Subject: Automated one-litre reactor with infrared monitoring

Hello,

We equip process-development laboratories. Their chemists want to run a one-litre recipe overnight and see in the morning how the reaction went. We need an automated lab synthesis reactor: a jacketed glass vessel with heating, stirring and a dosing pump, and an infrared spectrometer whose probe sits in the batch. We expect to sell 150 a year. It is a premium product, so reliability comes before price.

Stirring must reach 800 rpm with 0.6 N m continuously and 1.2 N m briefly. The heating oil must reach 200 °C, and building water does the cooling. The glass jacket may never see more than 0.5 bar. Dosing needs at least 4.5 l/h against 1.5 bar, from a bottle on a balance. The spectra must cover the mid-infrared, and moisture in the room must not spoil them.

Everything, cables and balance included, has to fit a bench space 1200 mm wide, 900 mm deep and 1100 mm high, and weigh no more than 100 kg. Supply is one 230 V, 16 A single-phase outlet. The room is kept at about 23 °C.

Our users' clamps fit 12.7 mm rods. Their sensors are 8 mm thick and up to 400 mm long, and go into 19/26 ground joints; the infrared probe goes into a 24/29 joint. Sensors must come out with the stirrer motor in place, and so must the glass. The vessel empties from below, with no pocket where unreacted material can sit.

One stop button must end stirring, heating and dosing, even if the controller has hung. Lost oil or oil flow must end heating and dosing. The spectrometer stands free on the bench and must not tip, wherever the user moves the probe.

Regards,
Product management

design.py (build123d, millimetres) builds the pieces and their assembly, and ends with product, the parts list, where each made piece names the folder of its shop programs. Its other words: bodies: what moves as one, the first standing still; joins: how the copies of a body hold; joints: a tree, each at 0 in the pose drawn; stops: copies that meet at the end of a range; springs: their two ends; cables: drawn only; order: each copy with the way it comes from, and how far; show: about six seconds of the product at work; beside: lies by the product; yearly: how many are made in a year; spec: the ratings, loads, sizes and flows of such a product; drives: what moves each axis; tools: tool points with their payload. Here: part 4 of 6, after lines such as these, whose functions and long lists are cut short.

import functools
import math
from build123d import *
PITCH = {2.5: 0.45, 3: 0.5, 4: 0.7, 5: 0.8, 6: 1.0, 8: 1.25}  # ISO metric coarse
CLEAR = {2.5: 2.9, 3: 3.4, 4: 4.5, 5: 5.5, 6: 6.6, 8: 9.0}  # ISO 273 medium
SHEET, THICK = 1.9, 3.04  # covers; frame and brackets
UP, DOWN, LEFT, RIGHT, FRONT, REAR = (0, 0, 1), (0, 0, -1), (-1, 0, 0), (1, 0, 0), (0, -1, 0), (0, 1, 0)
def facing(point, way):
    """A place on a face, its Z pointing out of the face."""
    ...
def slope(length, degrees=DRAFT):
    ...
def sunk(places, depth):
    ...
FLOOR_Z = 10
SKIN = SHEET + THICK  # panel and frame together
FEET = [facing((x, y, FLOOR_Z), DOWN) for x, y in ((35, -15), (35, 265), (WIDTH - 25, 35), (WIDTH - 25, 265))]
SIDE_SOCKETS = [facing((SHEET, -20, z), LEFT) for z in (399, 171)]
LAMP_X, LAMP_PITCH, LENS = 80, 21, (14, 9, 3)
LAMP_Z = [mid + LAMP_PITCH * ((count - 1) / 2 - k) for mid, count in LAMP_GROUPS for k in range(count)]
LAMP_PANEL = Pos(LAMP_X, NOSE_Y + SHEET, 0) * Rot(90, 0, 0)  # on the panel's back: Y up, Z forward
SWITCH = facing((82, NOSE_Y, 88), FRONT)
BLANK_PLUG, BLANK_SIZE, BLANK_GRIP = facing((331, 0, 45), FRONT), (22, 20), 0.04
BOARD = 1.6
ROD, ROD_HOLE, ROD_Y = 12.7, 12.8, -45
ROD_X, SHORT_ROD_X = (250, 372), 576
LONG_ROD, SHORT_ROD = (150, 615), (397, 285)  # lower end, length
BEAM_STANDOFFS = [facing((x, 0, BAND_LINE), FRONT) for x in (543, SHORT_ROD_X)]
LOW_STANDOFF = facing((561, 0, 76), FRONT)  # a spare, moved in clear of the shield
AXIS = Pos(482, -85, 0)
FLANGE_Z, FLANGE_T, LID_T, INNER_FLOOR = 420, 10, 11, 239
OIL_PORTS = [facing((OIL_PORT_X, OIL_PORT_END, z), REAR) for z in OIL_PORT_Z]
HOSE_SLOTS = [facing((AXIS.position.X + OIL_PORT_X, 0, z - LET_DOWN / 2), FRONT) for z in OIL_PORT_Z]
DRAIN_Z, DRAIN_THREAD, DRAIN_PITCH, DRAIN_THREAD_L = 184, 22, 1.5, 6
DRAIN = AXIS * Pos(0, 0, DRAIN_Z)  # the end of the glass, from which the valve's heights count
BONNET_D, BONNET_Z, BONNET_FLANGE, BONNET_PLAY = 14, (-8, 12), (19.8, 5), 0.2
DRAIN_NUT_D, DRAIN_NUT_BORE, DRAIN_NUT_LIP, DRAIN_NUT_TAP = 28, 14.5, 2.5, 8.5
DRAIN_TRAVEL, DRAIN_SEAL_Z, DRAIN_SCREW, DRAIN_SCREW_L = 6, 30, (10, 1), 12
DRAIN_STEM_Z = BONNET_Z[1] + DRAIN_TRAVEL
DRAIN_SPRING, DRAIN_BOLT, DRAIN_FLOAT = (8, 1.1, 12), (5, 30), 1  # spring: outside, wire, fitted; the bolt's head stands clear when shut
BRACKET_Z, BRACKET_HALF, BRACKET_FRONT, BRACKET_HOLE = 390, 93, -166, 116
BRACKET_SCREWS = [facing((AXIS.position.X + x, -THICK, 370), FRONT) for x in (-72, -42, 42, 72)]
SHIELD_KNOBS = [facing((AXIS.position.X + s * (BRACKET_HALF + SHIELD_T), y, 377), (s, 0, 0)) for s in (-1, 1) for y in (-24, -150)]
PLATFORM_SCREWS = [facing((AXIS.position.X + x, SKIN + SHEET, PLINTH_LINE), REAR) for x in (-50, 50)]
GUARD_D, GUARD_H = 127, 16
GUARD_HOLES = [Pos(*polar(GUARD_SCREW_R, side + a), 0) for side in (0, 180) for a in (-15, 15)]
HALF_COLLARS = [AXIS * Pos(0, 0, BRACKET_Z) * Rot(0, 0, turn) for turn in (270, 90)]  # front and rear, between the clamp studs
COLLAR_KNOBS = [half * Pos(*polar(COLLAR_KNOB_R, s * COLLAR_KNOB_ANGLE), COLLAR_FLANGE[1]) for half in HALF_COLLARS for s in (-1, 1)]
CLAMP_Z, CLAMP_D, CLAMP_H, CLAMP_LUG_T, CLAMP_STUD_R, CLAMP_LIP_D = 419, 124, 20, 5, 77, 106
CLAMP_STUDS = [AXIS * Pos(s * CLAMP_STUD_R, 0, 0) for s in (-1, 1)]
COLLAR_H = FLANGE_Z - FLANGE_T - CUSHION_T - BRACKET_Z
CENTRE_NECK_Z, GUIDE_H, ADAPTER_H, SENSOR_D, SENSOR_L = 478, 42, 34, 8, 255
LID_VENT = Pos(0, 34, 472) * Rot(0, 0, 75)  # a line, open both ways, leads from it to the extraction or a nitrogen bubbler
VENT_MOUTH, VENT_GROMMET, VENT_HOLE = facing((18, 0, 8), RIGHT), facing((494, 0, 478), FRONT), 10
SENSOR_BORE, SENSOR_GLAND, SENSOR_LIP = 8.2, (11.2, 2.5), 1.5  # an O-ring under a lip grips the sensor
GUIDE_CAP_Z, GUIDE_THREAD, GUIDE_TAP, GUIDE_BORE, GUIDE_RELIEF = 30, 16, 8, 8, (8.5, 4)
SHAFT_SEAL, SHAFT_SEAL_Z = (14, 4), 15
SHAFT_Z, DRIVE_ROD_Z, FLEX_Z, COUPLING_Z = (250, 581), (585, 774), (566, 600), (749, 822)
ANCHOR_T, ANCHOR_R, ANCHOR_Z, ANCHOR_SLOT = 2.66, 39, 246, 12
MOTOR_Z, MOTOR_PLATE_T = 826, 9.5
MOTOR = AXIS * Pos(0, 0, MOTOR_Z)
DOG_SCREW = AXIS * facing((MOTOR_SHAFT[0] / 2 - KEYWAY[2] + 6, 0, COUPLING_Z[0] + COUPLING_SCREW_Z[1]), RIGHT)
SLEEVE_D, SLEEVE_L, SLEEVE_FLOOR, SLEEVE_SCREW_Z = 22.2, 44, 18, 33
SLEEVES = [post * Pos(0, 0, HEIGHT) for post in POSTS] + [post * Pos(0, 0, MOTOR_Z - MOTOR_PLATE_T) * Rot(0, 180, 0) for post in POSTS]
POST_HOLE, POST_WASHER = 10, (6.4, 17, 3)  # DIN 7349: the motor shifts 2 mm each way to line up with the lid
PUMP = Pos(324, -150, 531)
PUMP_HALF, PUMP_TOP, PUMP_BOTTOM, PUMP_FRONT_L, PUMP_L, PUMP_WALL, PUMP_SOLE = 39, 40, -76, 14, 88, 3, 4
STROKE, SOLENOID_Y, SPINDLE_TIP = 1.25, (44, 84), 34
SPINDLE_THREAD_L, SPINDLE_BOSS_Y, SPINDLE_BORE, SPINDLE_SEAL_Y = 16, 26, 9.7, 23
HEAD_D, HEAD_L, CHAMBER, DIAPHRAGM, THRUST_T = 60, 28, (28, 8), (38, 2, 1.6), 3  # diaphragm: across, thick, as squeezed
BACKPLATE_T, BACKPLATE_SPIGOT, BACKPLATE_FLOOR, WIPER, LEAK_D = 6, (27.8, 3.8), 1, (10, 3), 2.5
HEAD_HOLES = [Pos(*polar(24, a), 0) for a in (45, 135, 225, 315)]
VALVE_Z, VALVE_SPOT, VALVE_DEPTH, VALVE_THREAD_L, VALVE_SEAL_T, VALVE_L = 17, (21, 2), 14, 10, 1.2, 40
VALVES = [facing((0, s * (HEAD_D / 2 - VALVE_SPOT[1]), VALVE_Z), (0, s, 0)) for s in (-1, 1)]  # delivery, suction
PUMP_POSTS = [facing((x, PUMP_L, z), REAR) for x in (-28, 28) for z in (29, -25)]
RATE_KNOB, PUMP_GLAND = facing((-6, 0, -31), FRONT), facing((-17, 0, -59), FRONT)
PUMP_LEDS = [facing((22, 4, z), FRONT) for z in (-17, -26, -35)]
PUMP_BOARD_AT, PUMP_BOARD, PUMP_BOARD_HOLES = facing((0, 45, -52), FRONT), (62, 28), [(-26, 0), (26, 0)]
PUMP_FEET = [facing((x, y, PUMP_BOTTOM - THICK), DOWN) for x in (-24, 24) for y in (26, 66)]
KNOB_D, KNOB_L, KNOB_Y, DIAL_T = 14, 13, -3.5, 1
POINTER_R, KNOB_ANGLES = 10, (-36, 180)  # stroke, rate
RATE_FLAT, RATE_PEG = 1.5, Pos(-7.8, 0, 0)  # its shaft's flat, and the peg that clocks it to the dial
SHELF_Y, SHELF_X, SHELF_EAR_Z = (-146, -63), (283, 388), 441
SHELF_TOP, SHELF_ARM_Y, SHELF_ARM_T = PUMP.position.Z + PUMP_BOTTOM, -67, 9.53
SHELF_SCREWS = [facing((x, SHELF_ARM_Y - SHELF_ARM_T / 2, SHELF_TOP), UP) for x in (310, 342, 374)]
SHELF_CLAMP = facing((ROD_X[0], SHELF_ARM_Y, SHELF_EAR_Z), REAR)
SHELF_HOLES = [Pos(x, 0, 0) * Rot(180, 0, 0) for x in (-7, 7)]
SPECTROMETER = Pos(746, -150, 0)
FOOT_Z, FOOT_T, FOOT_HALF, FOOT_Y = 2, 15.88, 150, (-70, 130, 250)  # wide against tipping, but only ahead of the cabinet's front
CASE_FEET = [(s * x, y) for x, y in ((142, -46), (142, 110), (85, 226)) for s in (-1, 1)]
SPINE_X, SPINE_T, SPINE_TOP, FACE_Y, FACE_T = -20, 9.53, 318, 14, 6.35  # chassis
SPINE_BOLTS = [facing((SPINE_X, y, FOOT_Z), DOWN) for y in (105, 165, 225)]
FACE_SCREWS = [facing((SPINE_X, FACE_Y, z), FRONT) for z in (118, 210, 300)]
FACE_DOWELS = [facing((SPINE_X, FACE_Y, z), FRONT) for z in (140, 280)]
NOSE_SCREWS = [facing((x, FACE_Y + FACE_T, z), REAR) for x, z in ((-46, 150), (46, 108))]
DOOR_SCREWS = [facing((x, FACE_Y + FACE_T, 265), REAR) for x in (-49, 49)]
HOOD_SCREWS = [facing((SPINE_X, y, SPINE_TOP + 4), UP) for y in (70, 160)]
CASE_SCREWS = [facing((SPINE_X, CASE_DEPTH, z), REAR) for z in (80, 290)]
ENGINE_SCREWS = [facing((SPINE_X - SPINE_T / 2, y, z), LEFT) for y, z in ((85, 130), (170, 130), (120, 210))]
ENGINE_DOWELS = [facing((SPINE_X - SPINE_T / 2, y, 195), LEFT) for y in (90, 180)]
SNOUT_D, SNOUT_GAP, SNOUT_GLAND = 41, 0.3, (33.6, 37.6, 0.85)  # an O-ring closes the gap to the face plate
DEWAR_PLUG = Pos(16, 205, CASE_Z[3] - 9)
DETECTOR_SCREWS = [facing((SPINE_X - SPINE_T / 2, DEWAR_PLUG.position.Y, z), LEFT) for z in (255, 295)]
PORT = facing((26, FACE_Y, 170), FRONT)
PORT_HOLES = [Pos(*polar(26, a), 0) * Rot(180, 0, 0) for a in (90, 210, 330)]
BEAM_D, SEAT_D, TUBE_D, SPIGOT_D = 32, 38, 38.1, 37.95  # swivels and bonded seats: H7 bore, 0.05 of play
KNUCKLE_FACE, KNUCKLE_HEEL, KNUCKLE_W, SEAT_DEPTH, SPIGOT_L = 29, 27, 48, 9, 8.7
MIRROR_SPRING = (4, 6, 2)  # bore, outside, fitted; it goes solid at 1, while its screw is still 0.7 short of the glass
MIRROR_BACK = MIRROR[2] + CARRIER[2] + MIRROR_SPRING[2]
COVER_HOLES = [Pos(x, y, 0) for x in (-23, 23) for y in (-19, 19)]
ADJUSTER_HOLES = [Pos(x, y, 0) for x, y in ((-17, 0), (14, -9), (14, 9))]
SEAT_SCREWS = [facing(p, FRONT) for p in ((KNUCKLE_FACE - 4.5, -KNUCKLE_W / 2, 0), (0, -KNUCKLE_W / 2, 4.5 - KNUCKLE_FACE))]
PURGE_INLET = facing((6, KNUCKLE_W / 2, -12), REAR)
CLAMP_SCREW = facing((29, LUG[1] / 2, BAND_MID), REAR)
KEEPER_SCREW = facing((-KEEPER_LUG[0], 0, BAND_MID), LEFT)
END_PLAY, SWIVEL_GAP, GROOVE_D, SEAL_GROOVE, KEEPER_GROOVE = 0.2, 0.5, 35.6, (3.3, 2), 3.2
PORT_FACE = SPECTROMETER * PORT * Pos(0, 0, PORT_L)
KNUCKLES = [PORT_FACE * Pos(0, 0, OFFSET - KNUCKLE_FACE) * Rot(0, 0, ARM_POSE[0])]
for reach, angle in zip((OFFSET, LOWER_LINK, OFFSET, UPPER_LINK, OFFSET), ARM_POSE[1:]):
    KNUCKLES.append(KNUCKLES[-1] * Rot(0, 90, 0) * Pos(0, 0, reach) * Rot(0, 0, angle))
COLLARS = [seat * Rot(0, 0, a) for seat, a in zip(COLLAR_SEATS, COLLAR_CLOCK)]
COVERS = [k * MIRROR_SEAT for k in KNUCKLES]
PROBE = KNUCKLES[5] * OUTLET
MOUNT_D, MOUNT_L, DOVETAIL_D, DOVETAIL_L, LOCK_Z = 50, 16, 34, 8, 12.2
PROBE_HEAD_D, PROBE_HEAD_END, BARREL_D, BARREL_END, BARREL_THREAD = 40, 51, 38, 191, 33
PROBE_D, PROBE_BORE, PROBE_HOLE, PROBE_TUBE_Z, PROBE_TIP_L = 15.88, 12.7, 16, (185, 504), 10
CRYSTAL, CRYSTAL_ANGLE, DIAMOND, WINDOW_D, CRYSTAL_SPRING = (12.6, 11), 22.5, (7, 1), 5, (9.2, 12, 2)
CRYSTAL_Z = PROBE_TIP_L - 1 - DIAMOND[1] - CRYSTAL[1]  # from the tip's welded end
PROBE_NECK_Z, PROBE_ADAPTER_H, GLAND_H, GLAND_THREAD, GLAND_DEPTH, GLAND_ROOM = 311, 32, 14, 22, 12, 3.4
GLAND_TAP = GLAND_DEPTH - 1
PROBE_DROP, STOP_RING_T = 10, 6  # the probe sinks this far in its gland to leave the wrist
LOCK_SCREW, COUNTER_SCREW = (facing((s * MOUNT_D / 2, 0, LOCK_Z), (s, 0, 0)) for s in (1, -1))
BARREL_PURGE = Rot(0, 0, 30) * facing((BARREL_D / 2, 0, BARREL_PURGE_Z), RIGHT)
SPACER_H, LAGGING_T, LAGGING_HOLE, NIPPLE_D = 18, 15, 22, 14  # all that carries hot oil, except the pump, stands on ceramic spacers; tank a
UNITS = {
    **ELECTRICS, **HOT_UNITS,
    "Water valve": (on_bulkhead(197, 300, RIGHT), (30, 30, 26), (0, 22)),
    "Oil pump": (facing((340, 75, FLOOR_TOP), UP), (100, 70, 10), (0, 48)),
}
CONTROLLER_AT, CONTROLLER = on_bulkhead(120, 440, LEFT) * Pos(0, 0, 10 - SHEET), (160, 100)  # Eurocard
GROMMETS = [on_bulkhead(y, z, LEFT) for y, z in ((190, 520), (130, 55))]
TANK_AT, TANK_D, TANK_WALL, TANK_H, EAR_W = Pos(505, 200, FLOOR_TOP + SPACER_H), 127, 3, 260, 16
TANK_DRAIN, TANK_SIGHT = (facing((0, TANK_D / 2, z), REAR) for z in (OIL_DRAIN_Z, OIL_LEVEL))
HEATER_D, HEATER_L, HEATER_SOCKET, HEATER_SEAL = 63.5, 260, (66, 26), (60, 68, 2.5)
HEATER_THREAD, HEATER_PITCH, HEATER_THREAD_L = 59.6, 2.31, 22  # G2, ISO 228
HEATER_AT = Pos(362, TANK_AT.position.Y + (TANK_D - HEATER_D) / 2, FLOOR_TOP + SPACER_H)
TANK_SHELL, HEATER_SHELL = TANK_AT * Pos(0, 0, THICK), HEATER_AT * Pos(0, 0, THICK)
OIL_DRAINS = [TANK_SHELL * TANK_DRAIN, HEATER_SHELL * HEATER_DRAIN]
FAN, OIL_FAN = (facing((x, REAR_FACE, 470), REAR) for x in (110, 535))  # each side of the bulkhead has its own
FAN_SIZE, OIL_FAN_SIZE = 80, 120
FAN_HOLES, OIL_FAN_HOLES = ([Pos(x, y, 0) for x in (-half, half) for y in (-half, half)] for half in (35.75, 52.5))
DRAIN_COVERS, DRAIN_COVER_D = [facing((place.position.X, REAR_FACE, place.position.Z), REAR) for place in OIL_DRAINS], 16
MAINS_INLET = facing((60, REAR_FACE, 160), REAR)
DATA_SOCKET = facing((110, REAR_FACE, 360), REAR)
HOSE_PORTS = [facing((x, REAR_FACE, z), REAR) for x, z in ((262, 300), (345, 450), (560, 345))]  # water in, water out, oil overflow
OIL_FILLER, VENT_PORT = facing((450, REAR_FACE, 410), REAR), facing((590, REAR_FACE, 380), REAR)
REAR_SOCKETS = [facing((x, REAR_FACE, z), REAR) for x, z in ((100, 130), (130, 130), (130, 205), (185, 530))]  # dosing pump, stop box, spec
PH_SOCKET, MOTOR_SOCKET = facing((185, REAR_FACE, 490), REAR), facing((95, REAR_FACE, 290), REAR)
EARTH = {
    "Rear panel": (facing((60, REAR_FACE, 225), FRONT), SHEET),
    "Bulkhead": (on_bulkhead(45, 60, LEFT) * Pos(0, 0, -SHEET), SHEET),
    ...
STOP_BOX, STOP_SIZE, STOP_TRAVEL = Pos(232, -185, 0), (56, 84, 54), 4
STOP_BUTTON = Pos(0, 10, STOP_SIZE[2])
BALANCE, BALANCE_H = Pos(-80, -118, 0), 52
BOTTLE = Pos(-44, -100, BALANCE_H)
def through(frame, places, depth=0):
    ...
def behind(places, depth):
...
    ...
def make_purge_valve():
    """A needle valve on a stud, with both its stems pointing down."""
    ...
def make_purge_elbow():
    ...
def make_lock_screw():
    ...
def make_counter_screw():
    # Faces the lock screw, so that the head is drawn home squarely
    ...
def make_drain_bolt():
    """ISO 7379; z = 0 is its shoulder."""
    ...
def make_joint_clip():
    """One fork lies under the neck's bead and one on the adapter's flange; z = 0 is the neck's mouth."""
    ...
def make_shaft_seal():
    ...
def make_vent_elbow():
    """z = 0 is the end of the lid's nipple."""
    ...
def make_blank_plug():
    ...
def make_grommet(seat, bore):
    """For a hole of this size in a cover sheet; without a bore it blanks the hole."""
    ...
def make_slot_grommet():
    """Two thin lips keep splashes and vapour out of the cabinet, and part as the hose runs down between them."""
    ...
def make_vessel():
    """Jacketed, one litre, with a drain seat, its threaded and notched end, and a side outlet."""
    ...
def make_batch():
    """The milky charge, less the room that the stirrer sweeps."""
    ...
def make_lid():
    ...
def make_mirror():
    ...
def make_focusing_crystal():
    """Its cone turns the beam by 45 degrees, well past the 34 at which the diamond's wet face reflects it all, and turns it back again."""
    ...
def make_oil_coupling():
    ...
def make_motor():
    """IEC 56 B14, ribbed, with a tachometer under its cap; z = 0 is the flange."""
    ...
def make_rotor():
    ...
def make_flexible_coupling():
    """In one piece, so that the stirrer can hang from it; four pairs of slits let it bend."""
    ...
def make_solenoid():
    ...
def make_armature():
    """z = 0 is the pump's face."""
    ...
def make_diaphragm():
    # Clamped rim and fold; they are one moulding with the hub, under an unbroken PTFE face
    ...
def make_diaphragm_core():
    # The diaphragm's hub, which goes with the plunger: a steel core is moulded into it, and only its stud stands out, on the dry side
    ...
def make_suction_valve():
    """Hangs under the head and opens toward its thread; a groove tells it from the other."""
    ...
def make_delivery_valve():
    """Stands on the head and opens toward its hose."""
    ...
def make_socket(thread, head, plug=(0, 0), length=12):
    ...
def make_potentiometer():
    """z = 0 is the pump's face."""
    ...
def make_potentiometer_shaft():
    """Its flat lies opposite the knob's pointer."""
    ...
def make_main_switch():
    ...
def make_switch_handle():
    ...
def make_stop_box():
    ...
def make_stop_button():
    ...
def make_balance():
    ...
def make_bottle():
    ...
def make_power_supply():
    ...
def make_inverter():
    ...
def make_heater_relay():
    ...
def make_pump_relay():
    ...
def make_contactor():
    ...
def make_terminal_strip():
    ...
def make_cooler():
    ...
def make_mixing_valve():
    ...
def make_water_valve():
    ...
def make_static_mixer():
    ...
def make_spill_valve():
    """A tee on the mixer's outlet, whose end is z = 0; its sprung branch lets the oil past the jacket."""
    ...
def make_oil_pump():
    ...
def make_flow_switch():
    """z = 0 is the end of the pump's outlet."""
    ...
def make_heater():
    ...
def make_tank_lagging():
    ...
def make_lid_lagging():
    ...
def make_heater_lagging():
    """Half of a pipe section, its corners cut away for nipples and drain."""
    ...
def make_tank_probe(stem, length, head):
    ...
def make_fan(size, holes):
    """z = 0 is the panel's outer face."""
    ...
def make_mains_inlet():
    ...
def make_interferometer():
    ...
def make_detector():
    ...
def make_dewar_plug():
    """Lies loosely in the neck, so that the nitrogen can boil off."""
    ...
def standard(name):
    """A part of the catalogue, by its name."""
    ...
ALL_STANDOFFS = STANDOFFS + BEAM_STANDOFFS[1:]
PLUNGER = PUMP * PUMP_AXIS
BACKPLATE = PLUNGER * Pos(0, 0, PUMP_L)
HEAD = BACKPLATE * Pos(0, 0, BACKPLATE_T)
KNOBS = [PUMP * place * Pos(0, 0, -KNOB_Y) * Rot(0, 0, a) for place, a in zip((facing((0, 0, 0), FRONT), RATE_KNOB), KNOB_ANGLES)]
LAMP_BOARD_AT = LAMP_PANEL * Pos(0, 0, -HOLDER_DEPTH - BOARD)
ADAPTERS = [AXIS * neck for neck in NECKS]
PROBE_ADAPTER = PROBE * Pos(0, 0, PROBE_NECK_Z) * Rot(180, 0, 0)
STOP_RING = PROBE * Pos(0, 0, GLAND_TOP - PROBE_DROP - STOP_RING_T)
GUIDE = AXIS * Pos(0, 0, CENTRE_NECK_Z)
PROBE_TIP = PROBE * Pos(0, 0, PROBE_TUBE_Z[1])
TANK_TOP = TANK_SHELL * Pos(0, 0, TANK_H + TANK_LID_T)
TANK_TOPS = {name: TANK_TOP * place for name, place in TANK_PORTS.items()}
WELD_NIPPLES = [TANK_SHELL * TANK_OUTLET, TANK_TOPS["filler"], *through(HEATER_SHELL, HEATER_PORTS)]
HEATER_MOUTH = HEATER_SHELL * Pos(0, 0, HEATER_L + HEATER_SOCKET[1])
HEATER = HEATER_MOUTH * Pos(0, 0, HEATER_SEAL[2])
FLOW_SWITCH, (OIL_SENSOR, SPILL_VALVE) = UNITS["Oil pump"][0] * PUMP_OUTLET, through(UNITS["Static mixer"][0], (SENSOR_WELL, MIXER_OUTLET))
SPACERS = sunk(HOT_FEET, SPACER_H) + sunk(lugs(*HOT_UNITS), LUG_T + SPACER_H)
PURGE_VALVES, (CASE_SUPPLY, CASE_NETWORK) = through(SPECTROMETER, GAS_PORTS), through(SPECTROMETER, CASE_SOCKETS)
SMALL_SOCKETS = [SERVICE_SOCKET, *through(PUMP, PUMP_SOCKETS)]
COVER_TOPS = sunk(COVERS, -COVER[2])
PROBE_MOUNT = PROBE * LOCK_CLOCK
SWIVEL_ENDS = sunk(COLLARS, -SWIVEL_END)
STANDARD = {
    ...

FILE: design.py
    "Bracket screw": ("ISO4762 M5x10", BRACKET_SCREWS),
    "Guard screw": ("ISO4762 M2.5x20", behind(through(AXIS * Pos(0, 0, BRACKET_Z), GUARD_HOLES), THICK + GUARD_H)),
    "Platform screw": ("ISO4762 M4x12", PLATFORM_SCREWS),
    "Clamp stud": ("ROD M6x55", sunk(CLAMP_STUDS, -BRACKET_Z - 46)),
    "Stud nut": ("ISO4032 M6", behind(CLAMP_STUDS, THICK - BRACKET_Z)),
    "Flange seal": ("ORING 99x3", [AXIS * Pos(0, 0, FLANGE_Z - 1.15)]),

    "Drain seal": ("ORING 7.5x1.5", [DRAIN * Pos(0, 0, DRAIN_SEAL_Z)]),
    "Gland seal": ("ORING 15.5x3", [PROBE_ADAPTER * Pos(0, 0, PROBE_ADAPTER_H - GLAND_DEPTH - GLAND_ROOM / 2)]),
    "Sensor seal": ("ORING 7.5x2", sunk(ADAPTERS, SENSOR_LIP + SENSOR_GLAND[1] / 2 - ADAPTER_H)),
    "Ring set screw": ("ISO4026 M3x3", [STOP_RING * facing((0, -PROBE_D / 2 - 3, STOP_RING_T / 2), FRONT)]),
    "Shelf screw": ("ISO7380 M5x16", through(SHELF_CLAMP, SHELF_HOLES, -SHELF_ARM_T)),
    "Shelf top screw": ("ISO10642 M4x12", SHELF_SCREWS),
    "Shelf set screw": ("ISO4026 M6x10", [facing((ROD_X[0] + ROD / 2 + 10, ROD_Y, SHELF_EAR_Z), RIGHT)]),
    "Pump foot screw": ("ISO7380 M4x12", through(PUMP, PUMP_FEET)),
    "Pump foot nut": ("ISO10511 M4", [PUMP * Pos(p.position.X, p.position.Y, sole_z(p.position.Y)) for p in PUMP_FEET]),
    "Pump case screw": ("ISO4762 M4x80", through(PUMP, PUMP_POSTS)),
    "Pump board screw": ("TAPPING 2.9x9.5", [PUMP * PUMP_BOARD_AT * Pos(x, y, BOARD) for x, y in PUMP_BOARD_HOLES]),
    "Head screw": ("ISO4762 M4x45", through(HEAD, HEAD_HOLES, -HEAD_L - SHEET)),
    "Valve seal": ("ORING 4.5x1.5", through(HEAD, VALVES, VALVE_DEPTH - VALVE_SEAL_T / 2)),
    "Spindle seal": ("ORING 7x1.5", [PLUNGER * Pos(0, 0, SPINDLE_SEAL_Y)]),
    "Pump gland": ("GLAND M12", [PUMP * PUMP_GLAND]),
    "Pump gland nut": ("ISO4035 M12x1.5", behind([PUMP * PUMP_GLAND], PUMP_SOLE)),
    "Pump lamp": ("LED 3", through(PUMP, PUMP_LEDS, 1)),
    "Knob set screw": ("ISO4026 M3x4", [knob * facing((-seat - 4, 0, 5), LEFT) for knob, seat in zip(KNOBS, (2.98, RATE_FLAT))]),
    "Case foot": ("FOOT 12x2", [SPECTROMETER * Pos(x, y, FOOT_Z) for x, y in CASE_FEET]),
    "Spine bolt": ("ISO10642 M5x50", through(SPECTROMETER, SPINE_BOLTS)),
    "Face screw": ("ISO4762 M5x16", through(SPECTROMETER, FACE_SCREWS + through(PORT, PORT_HOLES, -FACE_T) + ENGINE_SCREWS + DETECTOR_SCREWS)),
    "Face dowel": ("ISO2338 4x12", through(SPECTROMETER, FACE_DOWELS, 12)),
    "Engine dowel": ("ISO2338 5x16", through(SPECTROMETER, ENGINE_DOWELS, 16)),
    "Snout seal": ("ORING 34x1.5", [SPECTROMETER * PORT * Pos(0, 0, -FACE_T - (SNOUT_GAP + SNOUT_GLAND[2]) / 2)]),
    "Case screw": ("TAPPING 3.5x16", through(SPECTROMETER, NOSE_SCREWS + DOOR_SCREWS)),
    "Hood screw": ("ISO4762 M4x12", through(SPECTROMETER, HOOD_SCREWS)),
    "Back screw": ("ISO7380 M4x10", through(SPECTROMETER, CASE_SCREWS)),
    "Port set screw": ("ISO4026 M4x16", [PORT_FACE * facing((SPIGOT_D / 2 + 16, 0, -6), RIGHT)]),
    "Seat set screw": ("ISO4026 M3x5", [p for k in KNUCKLES for p in through(k, SEAT_SCREWS, (KNUCKLE_W - SPIGOT_D) / 2 - 5)]),
    "Port plug": ("ISO7380 M5x6", [KNUCKLES[2] * PURGE_INLET]),
    "Cover screw": ("ISO10642 M3x10", [p for cover in COVER_TOPS for p in through(cover, COVER_HOLES)]),
    "Mirror screw": ("ISO10642 M3x10", [p for cover in COVER_TOPS[1:5] for p in through(cover, ADJUSTER_HOLES)]),
    "Swivel screw": ("ISO4762 M6x16", [collar * CLAMP_SCREW for collar in COLLARS]),
    "Keeper screw": ("ISO4026 M3x12", [collar * KEEPER_SCREW for collar in COLLARS]),
    "Swivel seal": ("ORING 34.5x1.5", sunk(SWIVEL_ENDS, -SEAL_GROOVE[0] - SEAL_GROOVE[1] / 2)),
}
ADJUSTERS = [p for cover in COVER_TOPS[::5] for p in through(cover, ADJUSTER_HOLES)]
MIRROR_SPRINGS = [p for cover in COVERS for p in through(cover, ADJUSTER_HOLES, MIRROR_SPRING[2])]


def copies(name):
    catalogue, places = STANDARD[name]
    return [place * standard(catalogue) for place in places]


if __name__ == "__main__":
    here = Location()
    standoff, sleeve, long_rod, post, half_collar, port_adapter = make_standoff(), make_sleeve(), make_long_rod(), make_post(), make_half_collar(), make_port_adapter()
    knuckle, collar, nipple, cover, carrier, mirror = make_knuckle(), make_collar(), make_nipple(), make_mirror_cover(), make_mirror_carrier(), make_mirror()
    lens, knob, oil_coupling, dip_tube, short_standoff, wrist_knuckle = make_lens(), make_knob(), make_oil_coupling(), make_dip_tube(), make_short_standoff(), make_wrist_knuckle()
    grommet, slot_grommet, drain_cover = make_grommet(34, 28), make_slot_grommet(), make_grommet(DRAIN_COVER_D, 0)
    rubber_foot, hose_port, purge_valve = stack((4, -6, 0), (25, 0, FLOOR_Z)), make_hose_port(), make_purge_valve()
    post_washer, weld_nipple, spacer, ring_nut = make_ring(*POST_WASHER), make_weld_nipple(), make_ring(CLEAR[4], 10, SPACER_H), make_ring(8, 11, 2.5)
    side_socket, small_socket, data_socket = make_socket(12, 15, (11, 22)), make_socket(8, 10), make_socket(12, 15)
    collar_pad, oil_drain, mirror_spring = make_collar_pad(), make_oil_drain(), make_ring(*MIRROR_SPRING)
    thumb_screw, adjuster = make_thumb_part(16, 11, shank=(4, 8)), make_thumb_part(12, 7, shank=(3, 10))
    jack_nut, clamp_knob = make_thumb_part(28, 13, 6), make_thumb_part(19, 13, 6)
    assembly = Compound(children=[
        here * make_floor(),  # Floor-1
        here * make_front_frame(),  # Front frame-1
        here * make_bulkhead(),  # Bulkhead-1
        here * make_rear_panel(),  # Rear panel-1
        here * make_top(),  # Top-1
        here * make_left_cover(),  # Left cover-1
        here * make_right_cover(),  # Right cover-1
        here * make_top_trim(),  # Top trim-1
        here * make_plinth_trim(),  # Plinth trim-1
        here * make_control_panel(),  # Control panel-1
        here * make_reactor_panel(),  # Reactor panel-1
        BLANK_PLUG * make_blank_plug(),  # Blank plug-1
        *[place * slot_grommet for place in HOSE_SLOTS],  # Slot grommet
        VENT_GROMMET * make_grommet(VENT_HOLE, 6.2),  # Vent grommet-1
        *[place * rubber_foot for place in FEET],  # Rubber foot
        LAMP_PANEL * make_lamp_holder(),  # Lamp holder-1
        *[LAMP_PANEL * Pos(0, z, SHEET + 1 - LENS[2]) * lens for z in LAMP_Z[:7]],  # Green lens
        *[LAMP_PANEL * Pos(0, z, SHEET + 1 - LENS[2]) * lens for z in LAMP_Z[7:]],  # Red lens
        LAMP_BOARD_AT * make_lamp_board(),  # Lamp board-1
        SWITCH * make_main_switch(),  # Main switch-1
        SWITCH * make_switch_handle(),  # Switch handle-1
        behind([SWITCH], SHEET)[0] * make_nut(22, 27, 5),  # Switch nut-1
        *[place * side_socket for place in SIDE_SOCKETS],  # Side socket
        *[place * small_socket for place in SMALL_SOCKETS],  # Small socket
        *[place * ring_nut for place in behind(SMALL_SOCKETS[:1], SKIN) + behind(SMALL_SOCKETS[1:], PUMP_SOLE)],  # Ring nut
        DATA_SOCKET * data_socket,  # Data socket-1
        *[place * side_socket for place in (*REAR_SOCKETS, CASE_SUPPLY)],  # Rear socket
        PH_SOCKET * make_socket(12, 15, (14, 22)),  # pH socket-1
        MOTOR_SOCKET * make_socket(20, 26, (26, 46), 15),  # Motor socket-1
        MAINS_INLET * make_mains_inlet(),  # Mains inlet-1
        FAN * make_fan(FAN_SIZE, FAN_HOLES),  # Fan-1
        OIL_FAN * make_fan(OIL_FAN_SIZE, OIL_FAN_HOLES),  # Exhaust fan-1
        CONTROLLER_AT * make_controller_board(),  # Controller board-1
        UNITS["Power supply"][0] * make_power_supply(),  # Power supply-1
        UNITS["Inverter"][0] * make_inverter(),  # Inverter-1
        UNITS["Heater relay"][0] * make_heater_relay(),  # Heater relay-1
        UNITS["Pump relay"][0] * make_pump_relay(),  # Pump relay-1
        UNITS["Contactor"][0] * make_contactor(),  # Contactor-1
        UNITS["Terminal strip"][0] * make_terminal_strip(),  # Terminal strip-1
        *[place * grommet for place in GROMMETS],  # Grommet
        UNITS["Cooler"][0] * make_cooler(),  # Cooler-1
        UNITS["Mixing valve"][0] * make_mixing_valve(),  # Mixing valve-1
        UNITS["Water valve"][0] * make_water_valve(),  # Water valve-1
        UNITS["Static mixer"][0] * make_static_mixer(),  # Static mixer-1
        SPILL_VALVE * make_spill_valve(),  # Spill valve-1
        UNITS["Oil pump"][0] * make_oil_pump(),  # Oil pump-1
        FLOW_SWITCH * make_flow_switch(),  # Flow switch-1
        *[place * spacer for place in SPACERS],  # Spacer
        TANK_AT * make_tank_floor(),  # Tank floor-1
        TANK_SHELL * make_tank_shell(),  # Tank shell-1
        TANK_SHELL * Pos(0, 0, TANK_H) * make_tank_lid(),  # Tank lid-1
        *[place * weld_nipple for place in WELD_NIPPLES],  # Weld nipple
        *[TANK_TOPS[name] * dip_tube for name in ("return", "spill")],  # Dip tube
        *[place * oil_drain for place in OIL_DRAINS],  # Oil drain
        *[place * drain_cover for place in DRAIN_COVERS],  # Drain cover
        TANK_SHELL * TANK_SIGHT * make_sight_glass(),  # Sight glass-1
        TANK_SHELL * make_tank_lagging(),  # Tank lagging-1
        TANK_TOP * make_lid_lagging(),  # Lid lagging-1
        TANK_AT * stack((TANK_D, -LAGGING_T, 0)),  # Floor lagging-1
        TANK_TOPS["overflow"] * make_fitting(10, 8, 14, 6.5, (8.5, 14)),  # Tank vent-1
        TANK_TOPS["level switch"] * make_tank_probe(8, 195, 12),  # Level switch-1
        OIL_SENSOR * make_tank_probe(4, 18, 10),  # Oil sensor-1
        OIL_FILLER * make_oil_filler(),  # Oil filler-1
        HEATER_AT * make_heater_foot(),  # Heater foot-1
        HEATER_SHELL * make_heater_shell(),  # Heater shell-1
        HEATER_SHELL * Pos(0, 0, HEATER_L) * make_ring(HEATER_THREAD, *HEATER_SOCKET),  # Heater socket-1
        *[HEATER_SHELL * Rot(0, 0, turn) * make_heater_lagging() for turn in (0, 180)],  # Heater lagging
        HEATER_MOUTH * make_ring(*HEATER_SEAL),  # Heater seal-1
        HEATER * make_heater(),  # Heater-1
        *[place * hose_port for place in HOSE_PORTS],  # Hose port
        VENT_PORT * make_hose_port(bore=4, stem=(8, 10)),  # Vent union-1
        *[place * standoff for place in ALL_STANDOFFS],  # Standoff
        *[place * short_standoff for place in (BEAM_STANDOFFS[0], LOW_STANDOFF)],  # Short standoff
        *[Pos(x, ROD_Y, LONG_ROD[0]) * long_rod for x in ROD_X],  # Long rod
        Pos(SHORT_ROD_X, ROD_Y, SHORT_ROD[0]) * make_short_rod(),  # Short rod-1
        here * make_post_beam(),  # Post beam-1
        *[place * sleeve for place in SLEEVES],  # Sleeve
        *[place * Pos(0, 0, SLEEVE_FLOOR) * post for place in SLEEVES[:2]],  # Post
        MOTOR * make_motor_plate(),  # Motor plate-1
        *[place * post_washer for place in behind(SLEEVES[2:], MOTOR_PLATE_T)],  # Post washer
        here * make_back_bar(),  # Back bar-1
        MOTOR * make_motor(),  # Motor stator-1
        MOTOR * make_rotor(),  # Motor rotor-1
        AXIS * Pos(0, 0, COUPLING_Z[0]) * make_coupling(),  # Coupling-1
        DOG_SCREW * make_dog_screw(),  # Dog screw-1
        AXIS * Pos(0, 0, DRIVE_ROD_Z[0]) * make_drive_rod(),  # Drive rod-1
        AXIS * Pos(0, 0, FLEX_Z[0]) * make_flexible_coupling(),  # Flexible coupling-1
        AXIS * Pos(0, 0, SHAFT_Z[0]) * make_stirrer_shaft(),  # Stirrer shaft-1
        AXIS * Pos(0, 0, ANCHOR_Z) * make_anchor(),  # Anchor-1
        here * make_vessel_bracket(),  # Vessel bracket-1
        AXIS * Pos(0, 0, BRACKET_Z - THICK) * make_guard_ring(),  # Guard ring-1
        *[place * half_collar for place in HALF_COLLARS],  # Half collar
        *[place * collar_pad for place in sunk(HALF_COLLARS, -COLLAR_H)],  # Collar pad
        *[place * thumb_screw for place in COLLAR_KNOBS + SHIELD_KNOBS],  # Thumb screw
        AXIS * make_vessel(),  # Vessel-1
        *[AXIS * port * oil_coupling for port in OIL_PORTS],  # Oil coupling
        DRAIN * make_drain_stem(),  # Drain stem-1
        DRAIN * make_drain_bonnet(),  # Drain bonnet-1
        DRAIN * make_drain_nut(),  # Drain nut-1
        DRAIN * make_drain_knob(),  # Drain knob-1
        DRAIN * Pos(0, 0, DRAIN_STEM_Z - DRAIN_SPRING[2]) * make_drain_spring(),  # Drain spring-1
        DRAIN * Pos(0, 0, DRAIN_STEM_Z) * make_drain_bolt(),  # Drain bolt-1
        AXIS * make_batch(),  # Batch-1
        AXIS * make_lid(),  # Lid-1
        AXIS * Pos(0, 0, FLANGE_Z + LID_T) * make_cushion(),  # Cushion-1
        AXIS * Pos(0, 0, CLAMP_Z) * make_clamp_ring(),  # Clamp ring-1
        *[place * Pos(0, 0, CLAMP_Z - 13) * jack_nut for place in CLAMP_STUDS],  # Jack nut
        *[place * Pos(0, 0, CLAMP_Z + CLAMP_LUG_T) * clamp_knob for place in CLAMP_STUDS],  # Clamp knob
        GUIDE * make_stirrer_guide(),  # Stirrer guide-1
        GUIDE * Pos(0, 0, SHAFT_SEAL_Z) * make_shaft_seal(),  # Shaft seal-1
        GUIDE * Pos(0, 0, GUIDE_CAP_Z) * make_guide_cap(),  # Guide cap-1
        AXIS * LID_VENT * make_vent_elbow(),  # Vent elbow-1
        *[place * port_adapter for place in ADAPTERS],  # Port adapter
        ADAPTERS[0] * Pos(0, 0, ADAPTER_H) * stack((SENSOR_D, -SENSOR_L, 0), (13, 0, 4), (10, 4, 108)),  # Pt100-1
        ADAPTERS[1] * Pos(0, 0, ADAPTER_H) * stack((SENSOR_D, -SENSOR_L, 0), (13, 0, 4), (12, 4, 82), (15, 82, 142)),  # pH electrode-1
        ADAPTERS[2] * Pos(0, 0, ADAPTER_H) * make_fitting(SENSOR_D, 150, 13, 3, (8, 12)),  # Injection lance-1
        here * make_platform(),  # Platform-1
        here * make_shield(),  # Shield-1
        SHELF_CLAMP * make_shelf_clamp(),  # Shelf clamp-1
        here * make_shelf_arm(),  # Shelf arm-1
        here * make_pump_shelf(),  # Pump shelf-1
        PUMP * make_pump_housing(),  # Pump housing-1
        PUMP * make_pump_front(),  # Pump front-1
        PUMP * PUMP_BOARD_AT * make_pump_board(),  # Pump board-1
        PLUNGER * Pos(0, 0, SOLENOID_Y[0]) * make_solenoid(),  # Solenoid-1
        PLUNGER * make_armature(),  # Armature-1
        PLUNGER * Pos(0, 0, SOLENOID_Y[0] - STROKE) * make_return_spring(),  # Return spring-1
        BACKPLATE * make_backplate(),  # Backplate-1
        BACKPLATE * Pos(0, 0, -BACKPLATE_SPIGOT[1]) * make_ring(5.9, *WIPER),  # Rod wiper-1
        HEAD * Pos(0, 0, -THRUST_T) * make_thrust_piece(),  # Thrust piece-1
        HEAD * make_diaphragm(),  # Diaphragm-1
        HEAD * make_diaphragm_core(),  # Diaphragm core-1
        HEAD * make_pump_head(),  # Pump head-1
        HEAD * Pos(0, 0, HEAD_L) * make_head_plate(),  # Head plate-1
        HEAD * VALVES[0] * make_delivery_valve(),  # Delivery valve-1
        HEAD * VALVES[1] * make_suction_valve(),  # Suction valve-1
        PLUNGER * make_stroke_spindle(),  # Stroke spindle-1
        PUMP * facing((0, 0, 0), FRONT) * make_stroke_dial(),  # Stroke dial-1
        PUMP * RATE_KNOB * make_rate_dial(),  # Rate dial-1
        PUMP * RATE_KNOB * make_potentiometer(),  # Potentiometer-1
        PUMP * RATE_KNOB * Pos(0, 0, DIAL_T) * make_nut(7, 10, 2),  # Potentiometer nut-1
        PUMP * RATE_KNOB * Rot(0, 0, KNOB_ANGLES[1]) * make_potentiometer_shaft(),  # Potentiometer shaft-1
        *[place * knob for place in KNOBS],  # Knob
        SPECTROMETER * make_foot(),  # Foot-1
        SPECTROMETER * make_pedestal(),  # Pedestal-1
        SPECTROMETER * make_spine(),  # Spine-1
        SPECTROMETER * make_face_plate(),  # Face plate-1
        SPECTROMETER * PORT * make_port_flange(),  # Port flange-1
        SPECTROMETER * make_interferometer(),  # Interferometer-1
        SPECTROMETER * make_detector(),  # Detector-1
        SPECTROMETER * DEWAR_PLUG * make_dewar_plug(),  # Dewar plug-1
        SPECTROMETER * make_nose(),  # Nose-1
        SPECTROMETER * make_door(),  # Door-1
        SPECTROMETER * make_hood(),  # Hood-1
        SPECTROMETER * make_case_back(),  # Case back-1
        CASE_NETWORK * data_socket,  # Network socket-1
        *[place * purge_valve for place in PURGE_VALVES],  # Purge valve
        *[KNUCKLES[k] * knuckle for k in (0, 1, 3, 4)],  # Knuckle
        KNUCKLES[2] * wrist_knuckle,  # Elbow knuckle-1
        KNUCKLES[5] * wrist_knuckle,  # Wrist knuckle-1
        *[place * collar for place in COLLARS],  # Collar
        *[SWIVEL_ENDS[k] * nipple for k in (0, 1, 3, 5)],  # Nipple
        SWIVEL_ENDS[2] * make_lower_tube(),  # Lower tube-1
        SWIVEL_ENDS[4] * make_upper_tube(),  # Upper tube-1
        *[place * cover for place in COVERS],  # Mirror cover
        *[place * mirror_spring for place in MIRROR_SPRINGS],  # Mirror spring
        *[place * carrier for place in sunk(COVERS, MIRROR_SPRING[2])],  # Mirror carrier
        *[place * mirror for place in sunk(COVERS, MIRROR_BACK)],  # Mirror
        *[place * adjuster for place in ADJUSTERS],  # Adjuster
        KNUCKLES[5] * PURGE_INLET * Rot(0, 0, 35) * make_purge_elbow(),  # Purge elbow-1
        PROBE_MOUNT * make_probe_mount(),  # Probe mount-1
        PROBE_MOUNT * LOCK_SCREW * make_lock_screw(),  # Lock screw-1
        PROBE_MOUNT * COUNTER_SCREW * make_counter_screw(),  # Counter screw-1
        PROBE * make_probe_head(),  # Probe head-1
        PROBE * Pos(0, 0, MOUNT_L - DOVETAIL_L + 9) * stack((24.9, 0, 3)),  # Probe lens-1

        PROBE * make_barrel(),  # Barrel-1
        PROBE * BARREL_PURGE * make_fitting(5, 4, 8, 2.5, (8, 9)),  # Purge fitting-1
        PROBE * make_ferrule(),  # Ferrule-1
        PROBE * make_probe_tube(),  # Probe tube-1
        PROBE * Pos(0, 0, PROBE_TUBE_Z[0]) * make_ring(9, PROBE_BORE - 0.1, PROBE_TUBE_Z[1] - PROBE_TUBE_Z[0] + CRYSTAL_Z - CRYSTAL_SPRING[2]),  # Light pipe-1
        PROBE_TIP * make_probe_tip(),  # Probe tip-1
        PROBE_TIP * Pos(0, 0, CRYSTAL_Z - CRYSTAL_SPRING[2]) * make_ring(*CRYSTAL_SPRING),  # Crystal spring-1
        PROBE_TIP * Pos(0, 0, CRYSTAL_Z) * make_focusing_crystal(),  # Focusing crystal-1
        PROBE_TIP * Pos(0, 0, CRYSTAL_Z + CRYSTAL[1]) * stack((DIAMOND[0], 0, DIAMOND[1])),  # Diamond-1
        STOP_RING * make_stop_ring(),  # Stop ring-1
        PROBE_ADAPTER * make_probe_adapter(),  # Probe adapter-1
        PROBE_ADAPTER * make_joint_clip(),  # Joint clip-1
        PROBE_ADAPTER * Pos(0, 0, PROBE_ADAPTER_H) * make_gland_nut(),  # Gland nut-1
        STOP_BOX * make_stop_box(),  # Stop box-1
        STOP_BOX * STOP_BUTTON * make_stop_button(),  # Stop button-1
        BALANCE * make_balance(),  # Balance-1
        BOTTLE * make_bottle(),  # Bottle-1
        *copies("Panel screw"),  # Panel screw
        *copies("Side screw"),  # Side screw
        *copies("Top screw"),  # Top screw
        *copies("Rear screw"),  # Rear screw
        *copies("Floor screw"),  # Floor screw
        *copies("Spacer screw"),  # Spacer screw
        *copies("Bracket nut"),  # Bracket nut
        *copies("Unit screw"),  # Unit screw
        *copies("Earth stud"),  # Earth stud
        *copies("Earth washer"),  # Earth washer
        *copies("Earth lock washer"),  # Earth lock washer
        *copies("Earth nut"),  # Earth nut
        *copies("Trim stud"),  # Trim stud
        *copies("Trim nut"),  # Trim nut
        *copies("Lamp stud"),  # Lamp stud
        *copies("Lamp nut"),  # Lamp nut
        *copies("Board post"),  # Board post
        *copies("Board screw"),  # Board screw
        *copies("Large nut"),  # Large nut
        *copies("Socket nut"),  # Socket nut
        *copies("Port nut"),  # Port nut
        *copies("Standoff screw"),  # Standoff screw
        *copies("Beam screw"),  # Beam screw
        *copies("Rod set screw"),  # Rod set screw
        *copies("Post foot screw"),  # Post foot screw
        *copies("Post head screw"),  # Post head screw
        *copies("Sleeve set screw"),  # Sleeve set screw
        *copies("Bar screw"),  # Bar screw
        *copies("Motor screw"),  # Motor screw
        *copies("Shaft set screw"),  # Shaft set screw
        *copies("Shaft clip"),  # Shaft clip
        *copies("Bracket screw"),  # Bracket screw
        *copies("Guard screw"),  # Guard screw
        *copies("Platform screw"),  # Platform screw
        *copies("Clamp stud"),  # Clamp stud
        *copies("Stud nut"),  # Stud nut
        *copies("Flange seal"),  # Flange seal
        *copies("Drain seal"),  # Drain seal
        *copies("Gland seal"),  # Gland seal
        *copies("Sensor seal"),  # Sensor seal
        *copies("Ring set screw"),  # Ring set screw
        *copies("Shelf screw"),  # Shelf screw
        *copies("Shelf top screw"),  # Shelf top screw
        *copies("Shelf set screw"),  # Shelf set screw
        *copies("Pump foot screw"),  # Pump foot screw
        *copies("Pump foot nut"),  # Pump foot nut
        *copies("Pump case screw"),  # Pump case screw
        *copies("Pump board screw"),  # Pump board screw
        *copies("Head screw"),  # Head screw
        *copies("Valve seal"),  # Valve seal
        *copies("Spindle seal"),  # Spindle seal
        *copies("Pump gland"),  # Pump gland
        *copies("Pump gland nut"),  # Pump gland nut
        *copies("Pump lamp"),  # Pump lamp
        *copies("Knob set screw"),  # Knob set screw
        *copies("Case foot"),  # Case foot
        *copies("Spine bolt"),  # Spine bolt
        *copies("Face screw"),  # Face screw
        *copies("Face dowel"),  # Face dowel
        *copies("Engine dowel"),  # Engine dowel
        *copies("Snout seal"),  # Snout seal
        *copies("Case screw"),  # Case screw
        *copies("Hood screw"),  # Hood screw
        *copies("Back screw"),  # Back screw
        *copies("Port set screw"),  # Port set screw
        *copies("Seat set screw"),  # Seat set screw
        *copies("Port plug"),  # Port plug
        *copies("Cover screw"),  # Cover screw
        *copies("Mirror screw"),  # Mirror screw
        *copies("Swivel screw"),  # Swivel screw
        *copies("Keeper screw"),  # Keeper screw
        *copies("Swivel seal"),  # Swivel seal
        *copies("Floor nut"),  # Floor nut
        *copies("Bulkhead nut"),  # Bulkhead nut
        *copies("Rear panel nut"),  # Rear panel nut
        *copies("Platform nut"),  # Platform nut
    ])


# ================================================================ the product
GREY, PALE, NAVY, BLUE = "#bfc3c5 paint", "#cfd1cf paint", "#1e2a66 paint", "#17639a anodised aluminium"
STEEL, ALU, STAINLESS, ACID = "steel DC01", "aluminium 6061-T6", "stainless steel 304", "stainless steel 316"
BLACK, WHITE = "black plastic", "#f0eee6 plastic"


def made(material, finish, *names, **more):
    return {name: {"folder": name.lower().replace(" ", "_"), "material": material, "finish": finish, **more} for name in names}


def bought(name, finish, grams, *threads, **more):
    return {"bought": name, "finish": finish, "grams": grams, **({"threads": list(threads)} if threads else {}), **more}


def thread(male, d, pitch, length, place=Location(), start=0):
    """It runs from start into the face at place."""
    return {"male": male, "d": d, "pitch": pitch, "from": xyz(place, z=-start), "to": xyz(place, z=-length)}


def xyz(place, x=0, y=0, z=0):
    return [round(v, 3) for v in (place * Pos(x, y, z)).position]


def way(place, sign=1):
    return [round(sign * v, 6) for v in place.z_axis.direction]


def named(name, *numbers):
    """Copies by their numbers, or all copies of a standard part."""
    return [f"{name}-{k}" for k in numbers or range(1, len(STANDARD[name][1]) + 1)]


def ones(*names):
    return [f"{name}-1" for name in names]


def put(names, come=UP, travel=60, **more):
    names = [names if names[0] == "@" or names[-1].isdigit() and "-" in names else f"{names}-1"] if isinstance(names, str) else names
    return {"put": names, "from": way(come) if isinstance(come, Location) else list(come), "travel": travel, **more}


def first(*names):
    return {"put": ones(*names)}


def fit(name, *numbers, travel=70, sign=1):
    """Standard parts go in along their own axes, one step for each direction."""
    steps = {}
    for copy in named(name, *numbers):
        steps.setdefault(tuple(way(STANDARD[name][1][int(copy.rpartition("-")[2]) - 1], sign)), []).append(copy)
    return [put(names, come, travel) for come, names in steps.items()]


def group(name, steps, come=UP, travel=60, path=None):
    return [{"group": name, "steps": steps}, {"put": ["@" + name], "path": path} if path else put("@" + name, come, travel)]


def earthed(sheet, travel=70):
    """The steps that give a sheet its earth stud."""
    k = list(EARTH).index(sheet) + 1
    return fit("Earth stud", k, sign=-1, travel=travel) + [step for name in ("Earth washer", "Earth lock washer", "Earth nut") for step in fit(name, k, travel=travel)]


def clinched(sheet, aside):
    """Each clinch nut comes in from the sheet's open side, then along its axis."""
    return [{"put": step["put"], "path": [[12 * v for v in step["from"]], aside]} if Vector(step["from"]).dot(Vector(aside)) == 0 else step for step in fit(f"{sheet} nut", travel=100)]


def joint(name, kind, on, moves, place, sign=1, **more):
    return {"name": name, "type": kind, "on": on, "moves": moves, "at": xyz(place), "axis": way(place, sign), **more}


def lead(d, finish, *points):
    """A cable or hose through points, on the frame unless a body is named with the point."""
    points = [p if isinstance(p[0], str) else ("frame", p) for p in points]
    spots = [Vector(*p) for _, p in points]
    runs = [(b - a).normalized() for a, b in zip(spots, spots[1:])]
    ways = [(a + b).normalized() for a, b in zip(runs[:1] + runs, runs + runs[-1:])]
    return {"d": d, "finish": finish, "through": [[body, list(p), [round(v, 3) for v in w]] for (body, p), w in zip(points, ways)]}


def hose(d, finish, *corners):
    """A hose on the frame, in straight runs and bent round each corner."""
    spots = [Vector(*p) for p in corners]
    runs = [(b - a).normalized() for a, b in zip(spots, spots[1:])]
    marks = [(spots[0], runs[0])]
    for spot, a, b in zip(spots[1:], runs, runs[1:]):
        reach = slope(HOSE_BEND * d, a.get_angle(b) / 2)
        bend = Edge.make_tangent_arc(spot - a * reach, a, spot + b * reach)
        marks += [(bend @ (k / 3), bend % (k / 3)) for k in range(4)]
    marks.append((spots[-1], runs[-1]))
    return {"d": d, "finish": finish, "through": [["frame", *([round(v, 3) for v in vector] for vector in mark)] for mark in marks]}


def ends(place, *heights):
    return [xyz(place, z=h) for h in heights]


KNUCKLE_NAMES = [*named("Knuckle", 1, 2), "Elbow knuckle-1", *named("Knuckle", 3, 4), "Wrist knuckle-1"]
SPIGOTS = ["Nipple-1", "Nipple-2", "Lower tube-1", "Nipple-3", "Upper tube-1", "Nipple-4"]
SWIVELS = ("base", "shoulder", "lower roll", "elbow", "upper roll", "wrist")
LINKS = ("frame", "base knuckle", "shoulder knuckle", "lower arm", "upper arm", "wrist knuckle", "probe knuckle")
ADJUSTER_NAMES = [named("Adjuster", 1, 2, 3), *(named("Mirror screw", *range(k, k + 3)) for k in (1, 4, 7, 10)), named("Adjuster", 4, 5, 6)]


def mirror_springs(k):
    return named("Mirror spring", *range(3 * k - 2, 3 * k + 1))


def knuckle_copies(k):
    return [KNUCKLE_NAMES[k - 1], *(f"{name}-{k}" for name in ("Mirror cover", "Mirror carrier", "Mirror")), *mirror_springs(k), *ADJUSTER_NAMES[k - 1],
            *named("Cover screw", *range(4 * k - 3, 4 * k + 1)), *named("Seat set screw", 2 * k - 1, 2 * k)]


def socket_copies(k):
    return [f"{name}-{k}" for name in ("Collar", "Swivel screw", "Keeper screw")]


def spigot_copies(k):
    return [SPIGOTS[k - 1], f"Swivel seal-{k}"]


def link_steps(k, sockets, spigots):
    """A knuckle is built aside: its mirror, then the collars and tubes that are bonded into it."""
    cover, inward = COVERS[k - 1], COVERS[k - 1] * Rot(180, 0, 0)
    steps = [{"put": [KNUCKLE_NAMES[k - 1]]}]
    steps += group(f"mirror {k}", [{"put": [f"Mirror cover-{k}"]}, put(mirror_springs(k), inward), put(f"Mirror carrier-{k}", inward), put(ADJUSTER_NAMES[k - 1], cover), put(f"Mirror-{k}", inward)], cover)
    steps += fit("Cover screw", *range(4 * k - 3, 4 * k + 1))
    for n in sockets:
        steps.append(put(f"Collar-{n}", COLLARS[n - 1]))
    for n in spigots:
        steps += [put(SPIGOTS[n - 1], COLLARS[n - 1] * Rot(180, 0, 0)), put(f"Swivel seal-{n}", COLLARS[n - 1] * Rot(180, 0, 0))]
    if k == 3:
        steps += fit("Port plug")
    if k == 6:
        steps += [put("Probe mount", PROBE), put("Purge elbow", KNUCKLES[5] * PURGE_INLET)]
    return steps + fit("Seat set screw", 2 * k - 1, 2 * k)


ARM_ORDER = []
for k, sockets, spigots in ((1, [2], [1]), (2, [3], [2]), (3, [4], [3]), (4, [], [4, 5]), (5, [5], [6]), (6, [6], [])):
    ARM_ORDER += group(LINKS[k], link_steps(k, sockets, spigots), KNUCKLES[k - 1], 120) + fit("Keeper screw", k) + fit("Swivel screw", k)

PROBE_UP = way(PROBE, -1)
DRAIN_OPEN = 360 * DRAIN_TRAVEL / DRAIN_SCREW[1]
UNLOCKED = {"lock": 1440, "counter lock": 1440}
FREE = {**UNLOCKED, "probe": PROBE_DROP}  # the wrist is clear of the probe
PAST_THE_BEAD = [[0, 0, 30], [0.5, -2, 0], [0, 0, 370]]  # of the probe's neck

pieces = {
    **made(STEEL, NAVY, "Front frame", "Top trim", "Plinth trim"),
    **made(STEEL, "zinc steel", "Floor", "Bulkhead"),
    **made(STEEL, GREY, "Control panel", "Reactor panel", "Top", "Rear panel"),
    **made(STEEL, "#9ea2a3 paint", "Left cover", "Right cover"),
    **made("PA12", "#223a63 plastic", "Lamp holder"),
    "Green lens": {"folder": "lens", "material": "acrylic", "finish": "#12805c plastic"},
    "Red lens": {"folder": "lens", "material": "acrylic", "finish": "#d8202a plastic"},
    **made("FR4", "green", "Lamp board", "Controller board", "Pump board"),
    **made(STAINLESS, "stainless steel", "Tank floor", "Tank shell", "Tank lid", "Dip tube", "Heater foot", "Heater shell", "Head plate", "Long rod", "Short rod", "Post", "Drive rod", "Vessel bracket", "Platform"),
    **made("stainless steel 303", "stainless steel", "Sleeve", "Coupling", "Stop ring", "Thrust piece"),
    **made("stainless steel 303", "stainless steel", "Probe head", threads=[thread(True, BARREL_THREAD, 1.5, 9, Pos(0, 0, PROBE_HEAD_END + 12))]),
    **made("stainless steel 303", "stainless steel", "Gland nut", threads=[thread(True, GLAND_THREAD, 1, GLAND_DEPTH - 2.5, start=2)]),
    **made("brass C360", "brass", "Stroke spindle", threads=[thread(True, 8, PITCH[8], SPINDLE_THREAD_L + 1, Pos(0, 0, SPINDLE_THREAD_L + 1))]),
    **made(ACID, "stainless steel", "Stirrer shaft", "Anchor", "Probe tube", "Probe tip"),
    **made(ALU, "aluminium", "Standoff", "Short standoff", "Post beam", "Motor plate", "Back bar", "Guard ring", "Clamp ring", "Shelf clamp", "Shelf arm", "Pump shelf", "Ferrule", "Knob", "Spine", "Face plate", "Port flange", "Mirror carrier", "Probe mount"),
    **made(ALU, "#4a4a46 anodised aluminium", "Half collar"),
    **made("acrylic", BLACK, "Stroke dial", "Rate dial"),
    **made("PTFE", BLACK, "Stirrer guide", threads=[thread(False, GUIDE_THREAD, 1, GUIDE_TAP, Pos(0, 0, GUIDE_CAP_Z))]),
    **made("PTFE", BLACK, "Guide cap", threads=[thread(True, GUIDE_THREAD, 1, GUIDE_TAP - 1, start=2)]),
    **made("PP", "#2f363f plastic", "Backplate"),
    **made("PTFE", "#2f363f plastic", "Pump head", threads=[thread(False, 10, 1, VALVE_THREAD_L + 1.5, valve) for valve in VALVES]),
    **made("PTFE", "#d9d4c2 plastic", "Port adapter"),
    **made("PTFE", WHITE, "Probe adapter", threads=[thread(False, GLAND_THREAD, 1, GLAND_TAP, Pos(0, 0, PROBE_ADAPTER_H))]),
    **made("PTFE", "#e8e0c4 plastic", "Drain stem"),
    **made("PPSU", "#e8e0c4 plastic", "Drain bonnet", threads=[thread(False, *DRAIN_SCREW, BONNET_Z[1] - BONNET_Z[0], Pos(0, 0, BONNET_Z[1]))]),
    **made("PPSU", "#e8e0c4 plastic", "Drain nut", threads=[thread(False, DRAIN_THREAD, DRAIN_PITCH, DRAIN_NUT_TAP, Pos(0, 0, DRAIN_THREAD_L))]),
    **made("acetal (POM)", "#e8e0c4 plastic", "Drain knob", threads=[thread(True, *DRAIN_SCREW, DRAIN_SCREW_L, Pos(0, 0, DRAIN_STEM_Z - DRAIN_SPRING[2]))]),
    **made(STAINLESS, "stainless steel", "Drain spring"),
    **made("silicone", "white rubber", "Cushion"),
    **made("cork", "cork", "Collar pad"),
    **made("PC", "clear", "Shield"),
    **made("ABS", "#39434f plastic", "Pump housing"),
    **made("ABS", "#e0782a plastic", "Pump front", threads=[thread(False, 8, PITCH[8], SPINDLE_THREAD_L + 3, facing((0, 0, 0), FRONT))]),
    **made("spring steel", "steel", "Return spring"),
    **made("mild steel S235", NAVY, "Foot", "Pedestal"),
    **made("ABS", "#cfd1cf plastic", "Nose", "Door", "Hood"),
    **made("aluminium 5052-H32", PALE, "Case back"),
    **made(ALU, BLUE, "Knuckle", "Wrist knuckle", "Collar", "Nipple", "Lower tube", "Upper tube", "Mirror cover"),
    "Elbow knuckle": {"folder": "wrist_knuckle", "material": ALU, "finish": BLUE},
    **made(ALU, "#16171a anodised aluminium", "Barrel", threads=[thread(False, BARREL_THREAD, 1.5, 14.5, facing((0, 0, PROBE_HEAD_END), DOWN))]),
    **{name: {"bought": catalogue, **({} if catalogue[:3] in ("ORI", "GLA", "LED", "FOO") or name in ("Swivel screw", "Side screw", "Port plug") else {"finish": "stainless steel"})} for name, (catalogue, _) in STANDARD.items()},
    **{name: {"bought": STANDARD[name][0], "material": "rubber FKM"} for name in ("Flange seal", "Drain seal", "Gland seal", "Sensor seal", "Valve seal")},
    "Platform nut": {"bought": STANDARD["Platform nut"][0], "finish": "stainless steel", "material": "hardened stainless steel"},  # the kind made for stainless sheet
    "Trim stud": {"bought": STANDARD["Trim stud"][0], "finish": NAVY},
    "Lamp stud": {"bought": STANDARD["Lamp stud"][0], "finish": GREY},
    "Earth washer": bought("serrated lock washer DIN 6798 A 4.3", "stainless steel", 0.2),
    "Pump gland": {"bought": "GLAND M12", "finish": BLACK},
    "Rubber foot": bought("rubber buffer 25 x 10 with M4 stud", "black rubber", 9, thread(True, 4, 0.7, 6), material="rubber"),
    "Main switch": bought("rotary cam main switch 2-pole 230 V 20 A, 22 mm", "#74787c plastic", 60, thread(True, 22, 1, 12)),
    "Switch handle": bought("rotary cam main switch 2-pole 230 V 20 A, 22 mm", BLACK, 8),
    "Switch nut": bought("lock nut M22 x 1", BLACK, 3, thread(False, 22, 1, 5, Pos(0, 0, 5))),
    "Side socket": bought("panel socket M12 with plug, 5-pole 24 V 4 A", "chrome", 30, thread(True, 12, 1, 12)),
    "Data socket": bought("panel socket M12, 5-pole, RS-232", "chrome", 15, thread(True, 12, 1, 12)),
    "Small socket": bought("panel socket M8, 3-pole 24 V 3 A", BLACK, 5, thread(True, 8, 1, 12)),
    "Rear socket": bought("panel socket M12 with plug, 4-pole 24 V 4 A, each with its own coding", "chrome", 30, thread(True, 12, 1, 12)),
    "pH socket": bought("insulated BNC socket M12 with plug", "chrome", 25, thread(True, 12, 1, 12)),
    "Motor socket": bought("screened hybrid socket M23 with plug, 230 V 8 A, with earth and signal pair", "chrome", 150, thread(True, 20, 1.5, 15)),
    "Network socket": bought("panel socket M12, X-coded, Ethernet", "chrome", 15, thread(True, 12, 1, 12)),
    "Blank plug": bought("blanking plug 22 x 20", "#b4b8bc plastic", 1),
    "Post washer": bought("thick washer DIN 7349 6.4 x 17 x 3", "stainless steel", 5),
    "Ring nut": bought("slotted ring nut M8 x 1", "chrome", 1, thread(False, 8, 1, 2.5, Pos(0, 0, 2.5))),
    "Mains inlet": bought("mains inlet IEC C20 230 V 16 A with filter and fuses", BLACK, 160),
    "Fan": bought("fan 80 x 25, 24 V 2 W", BLACK, 80, *(thread(False, 4, 0.7, 10, p) for p in sunk(FAN_HOLES, SHEET))),
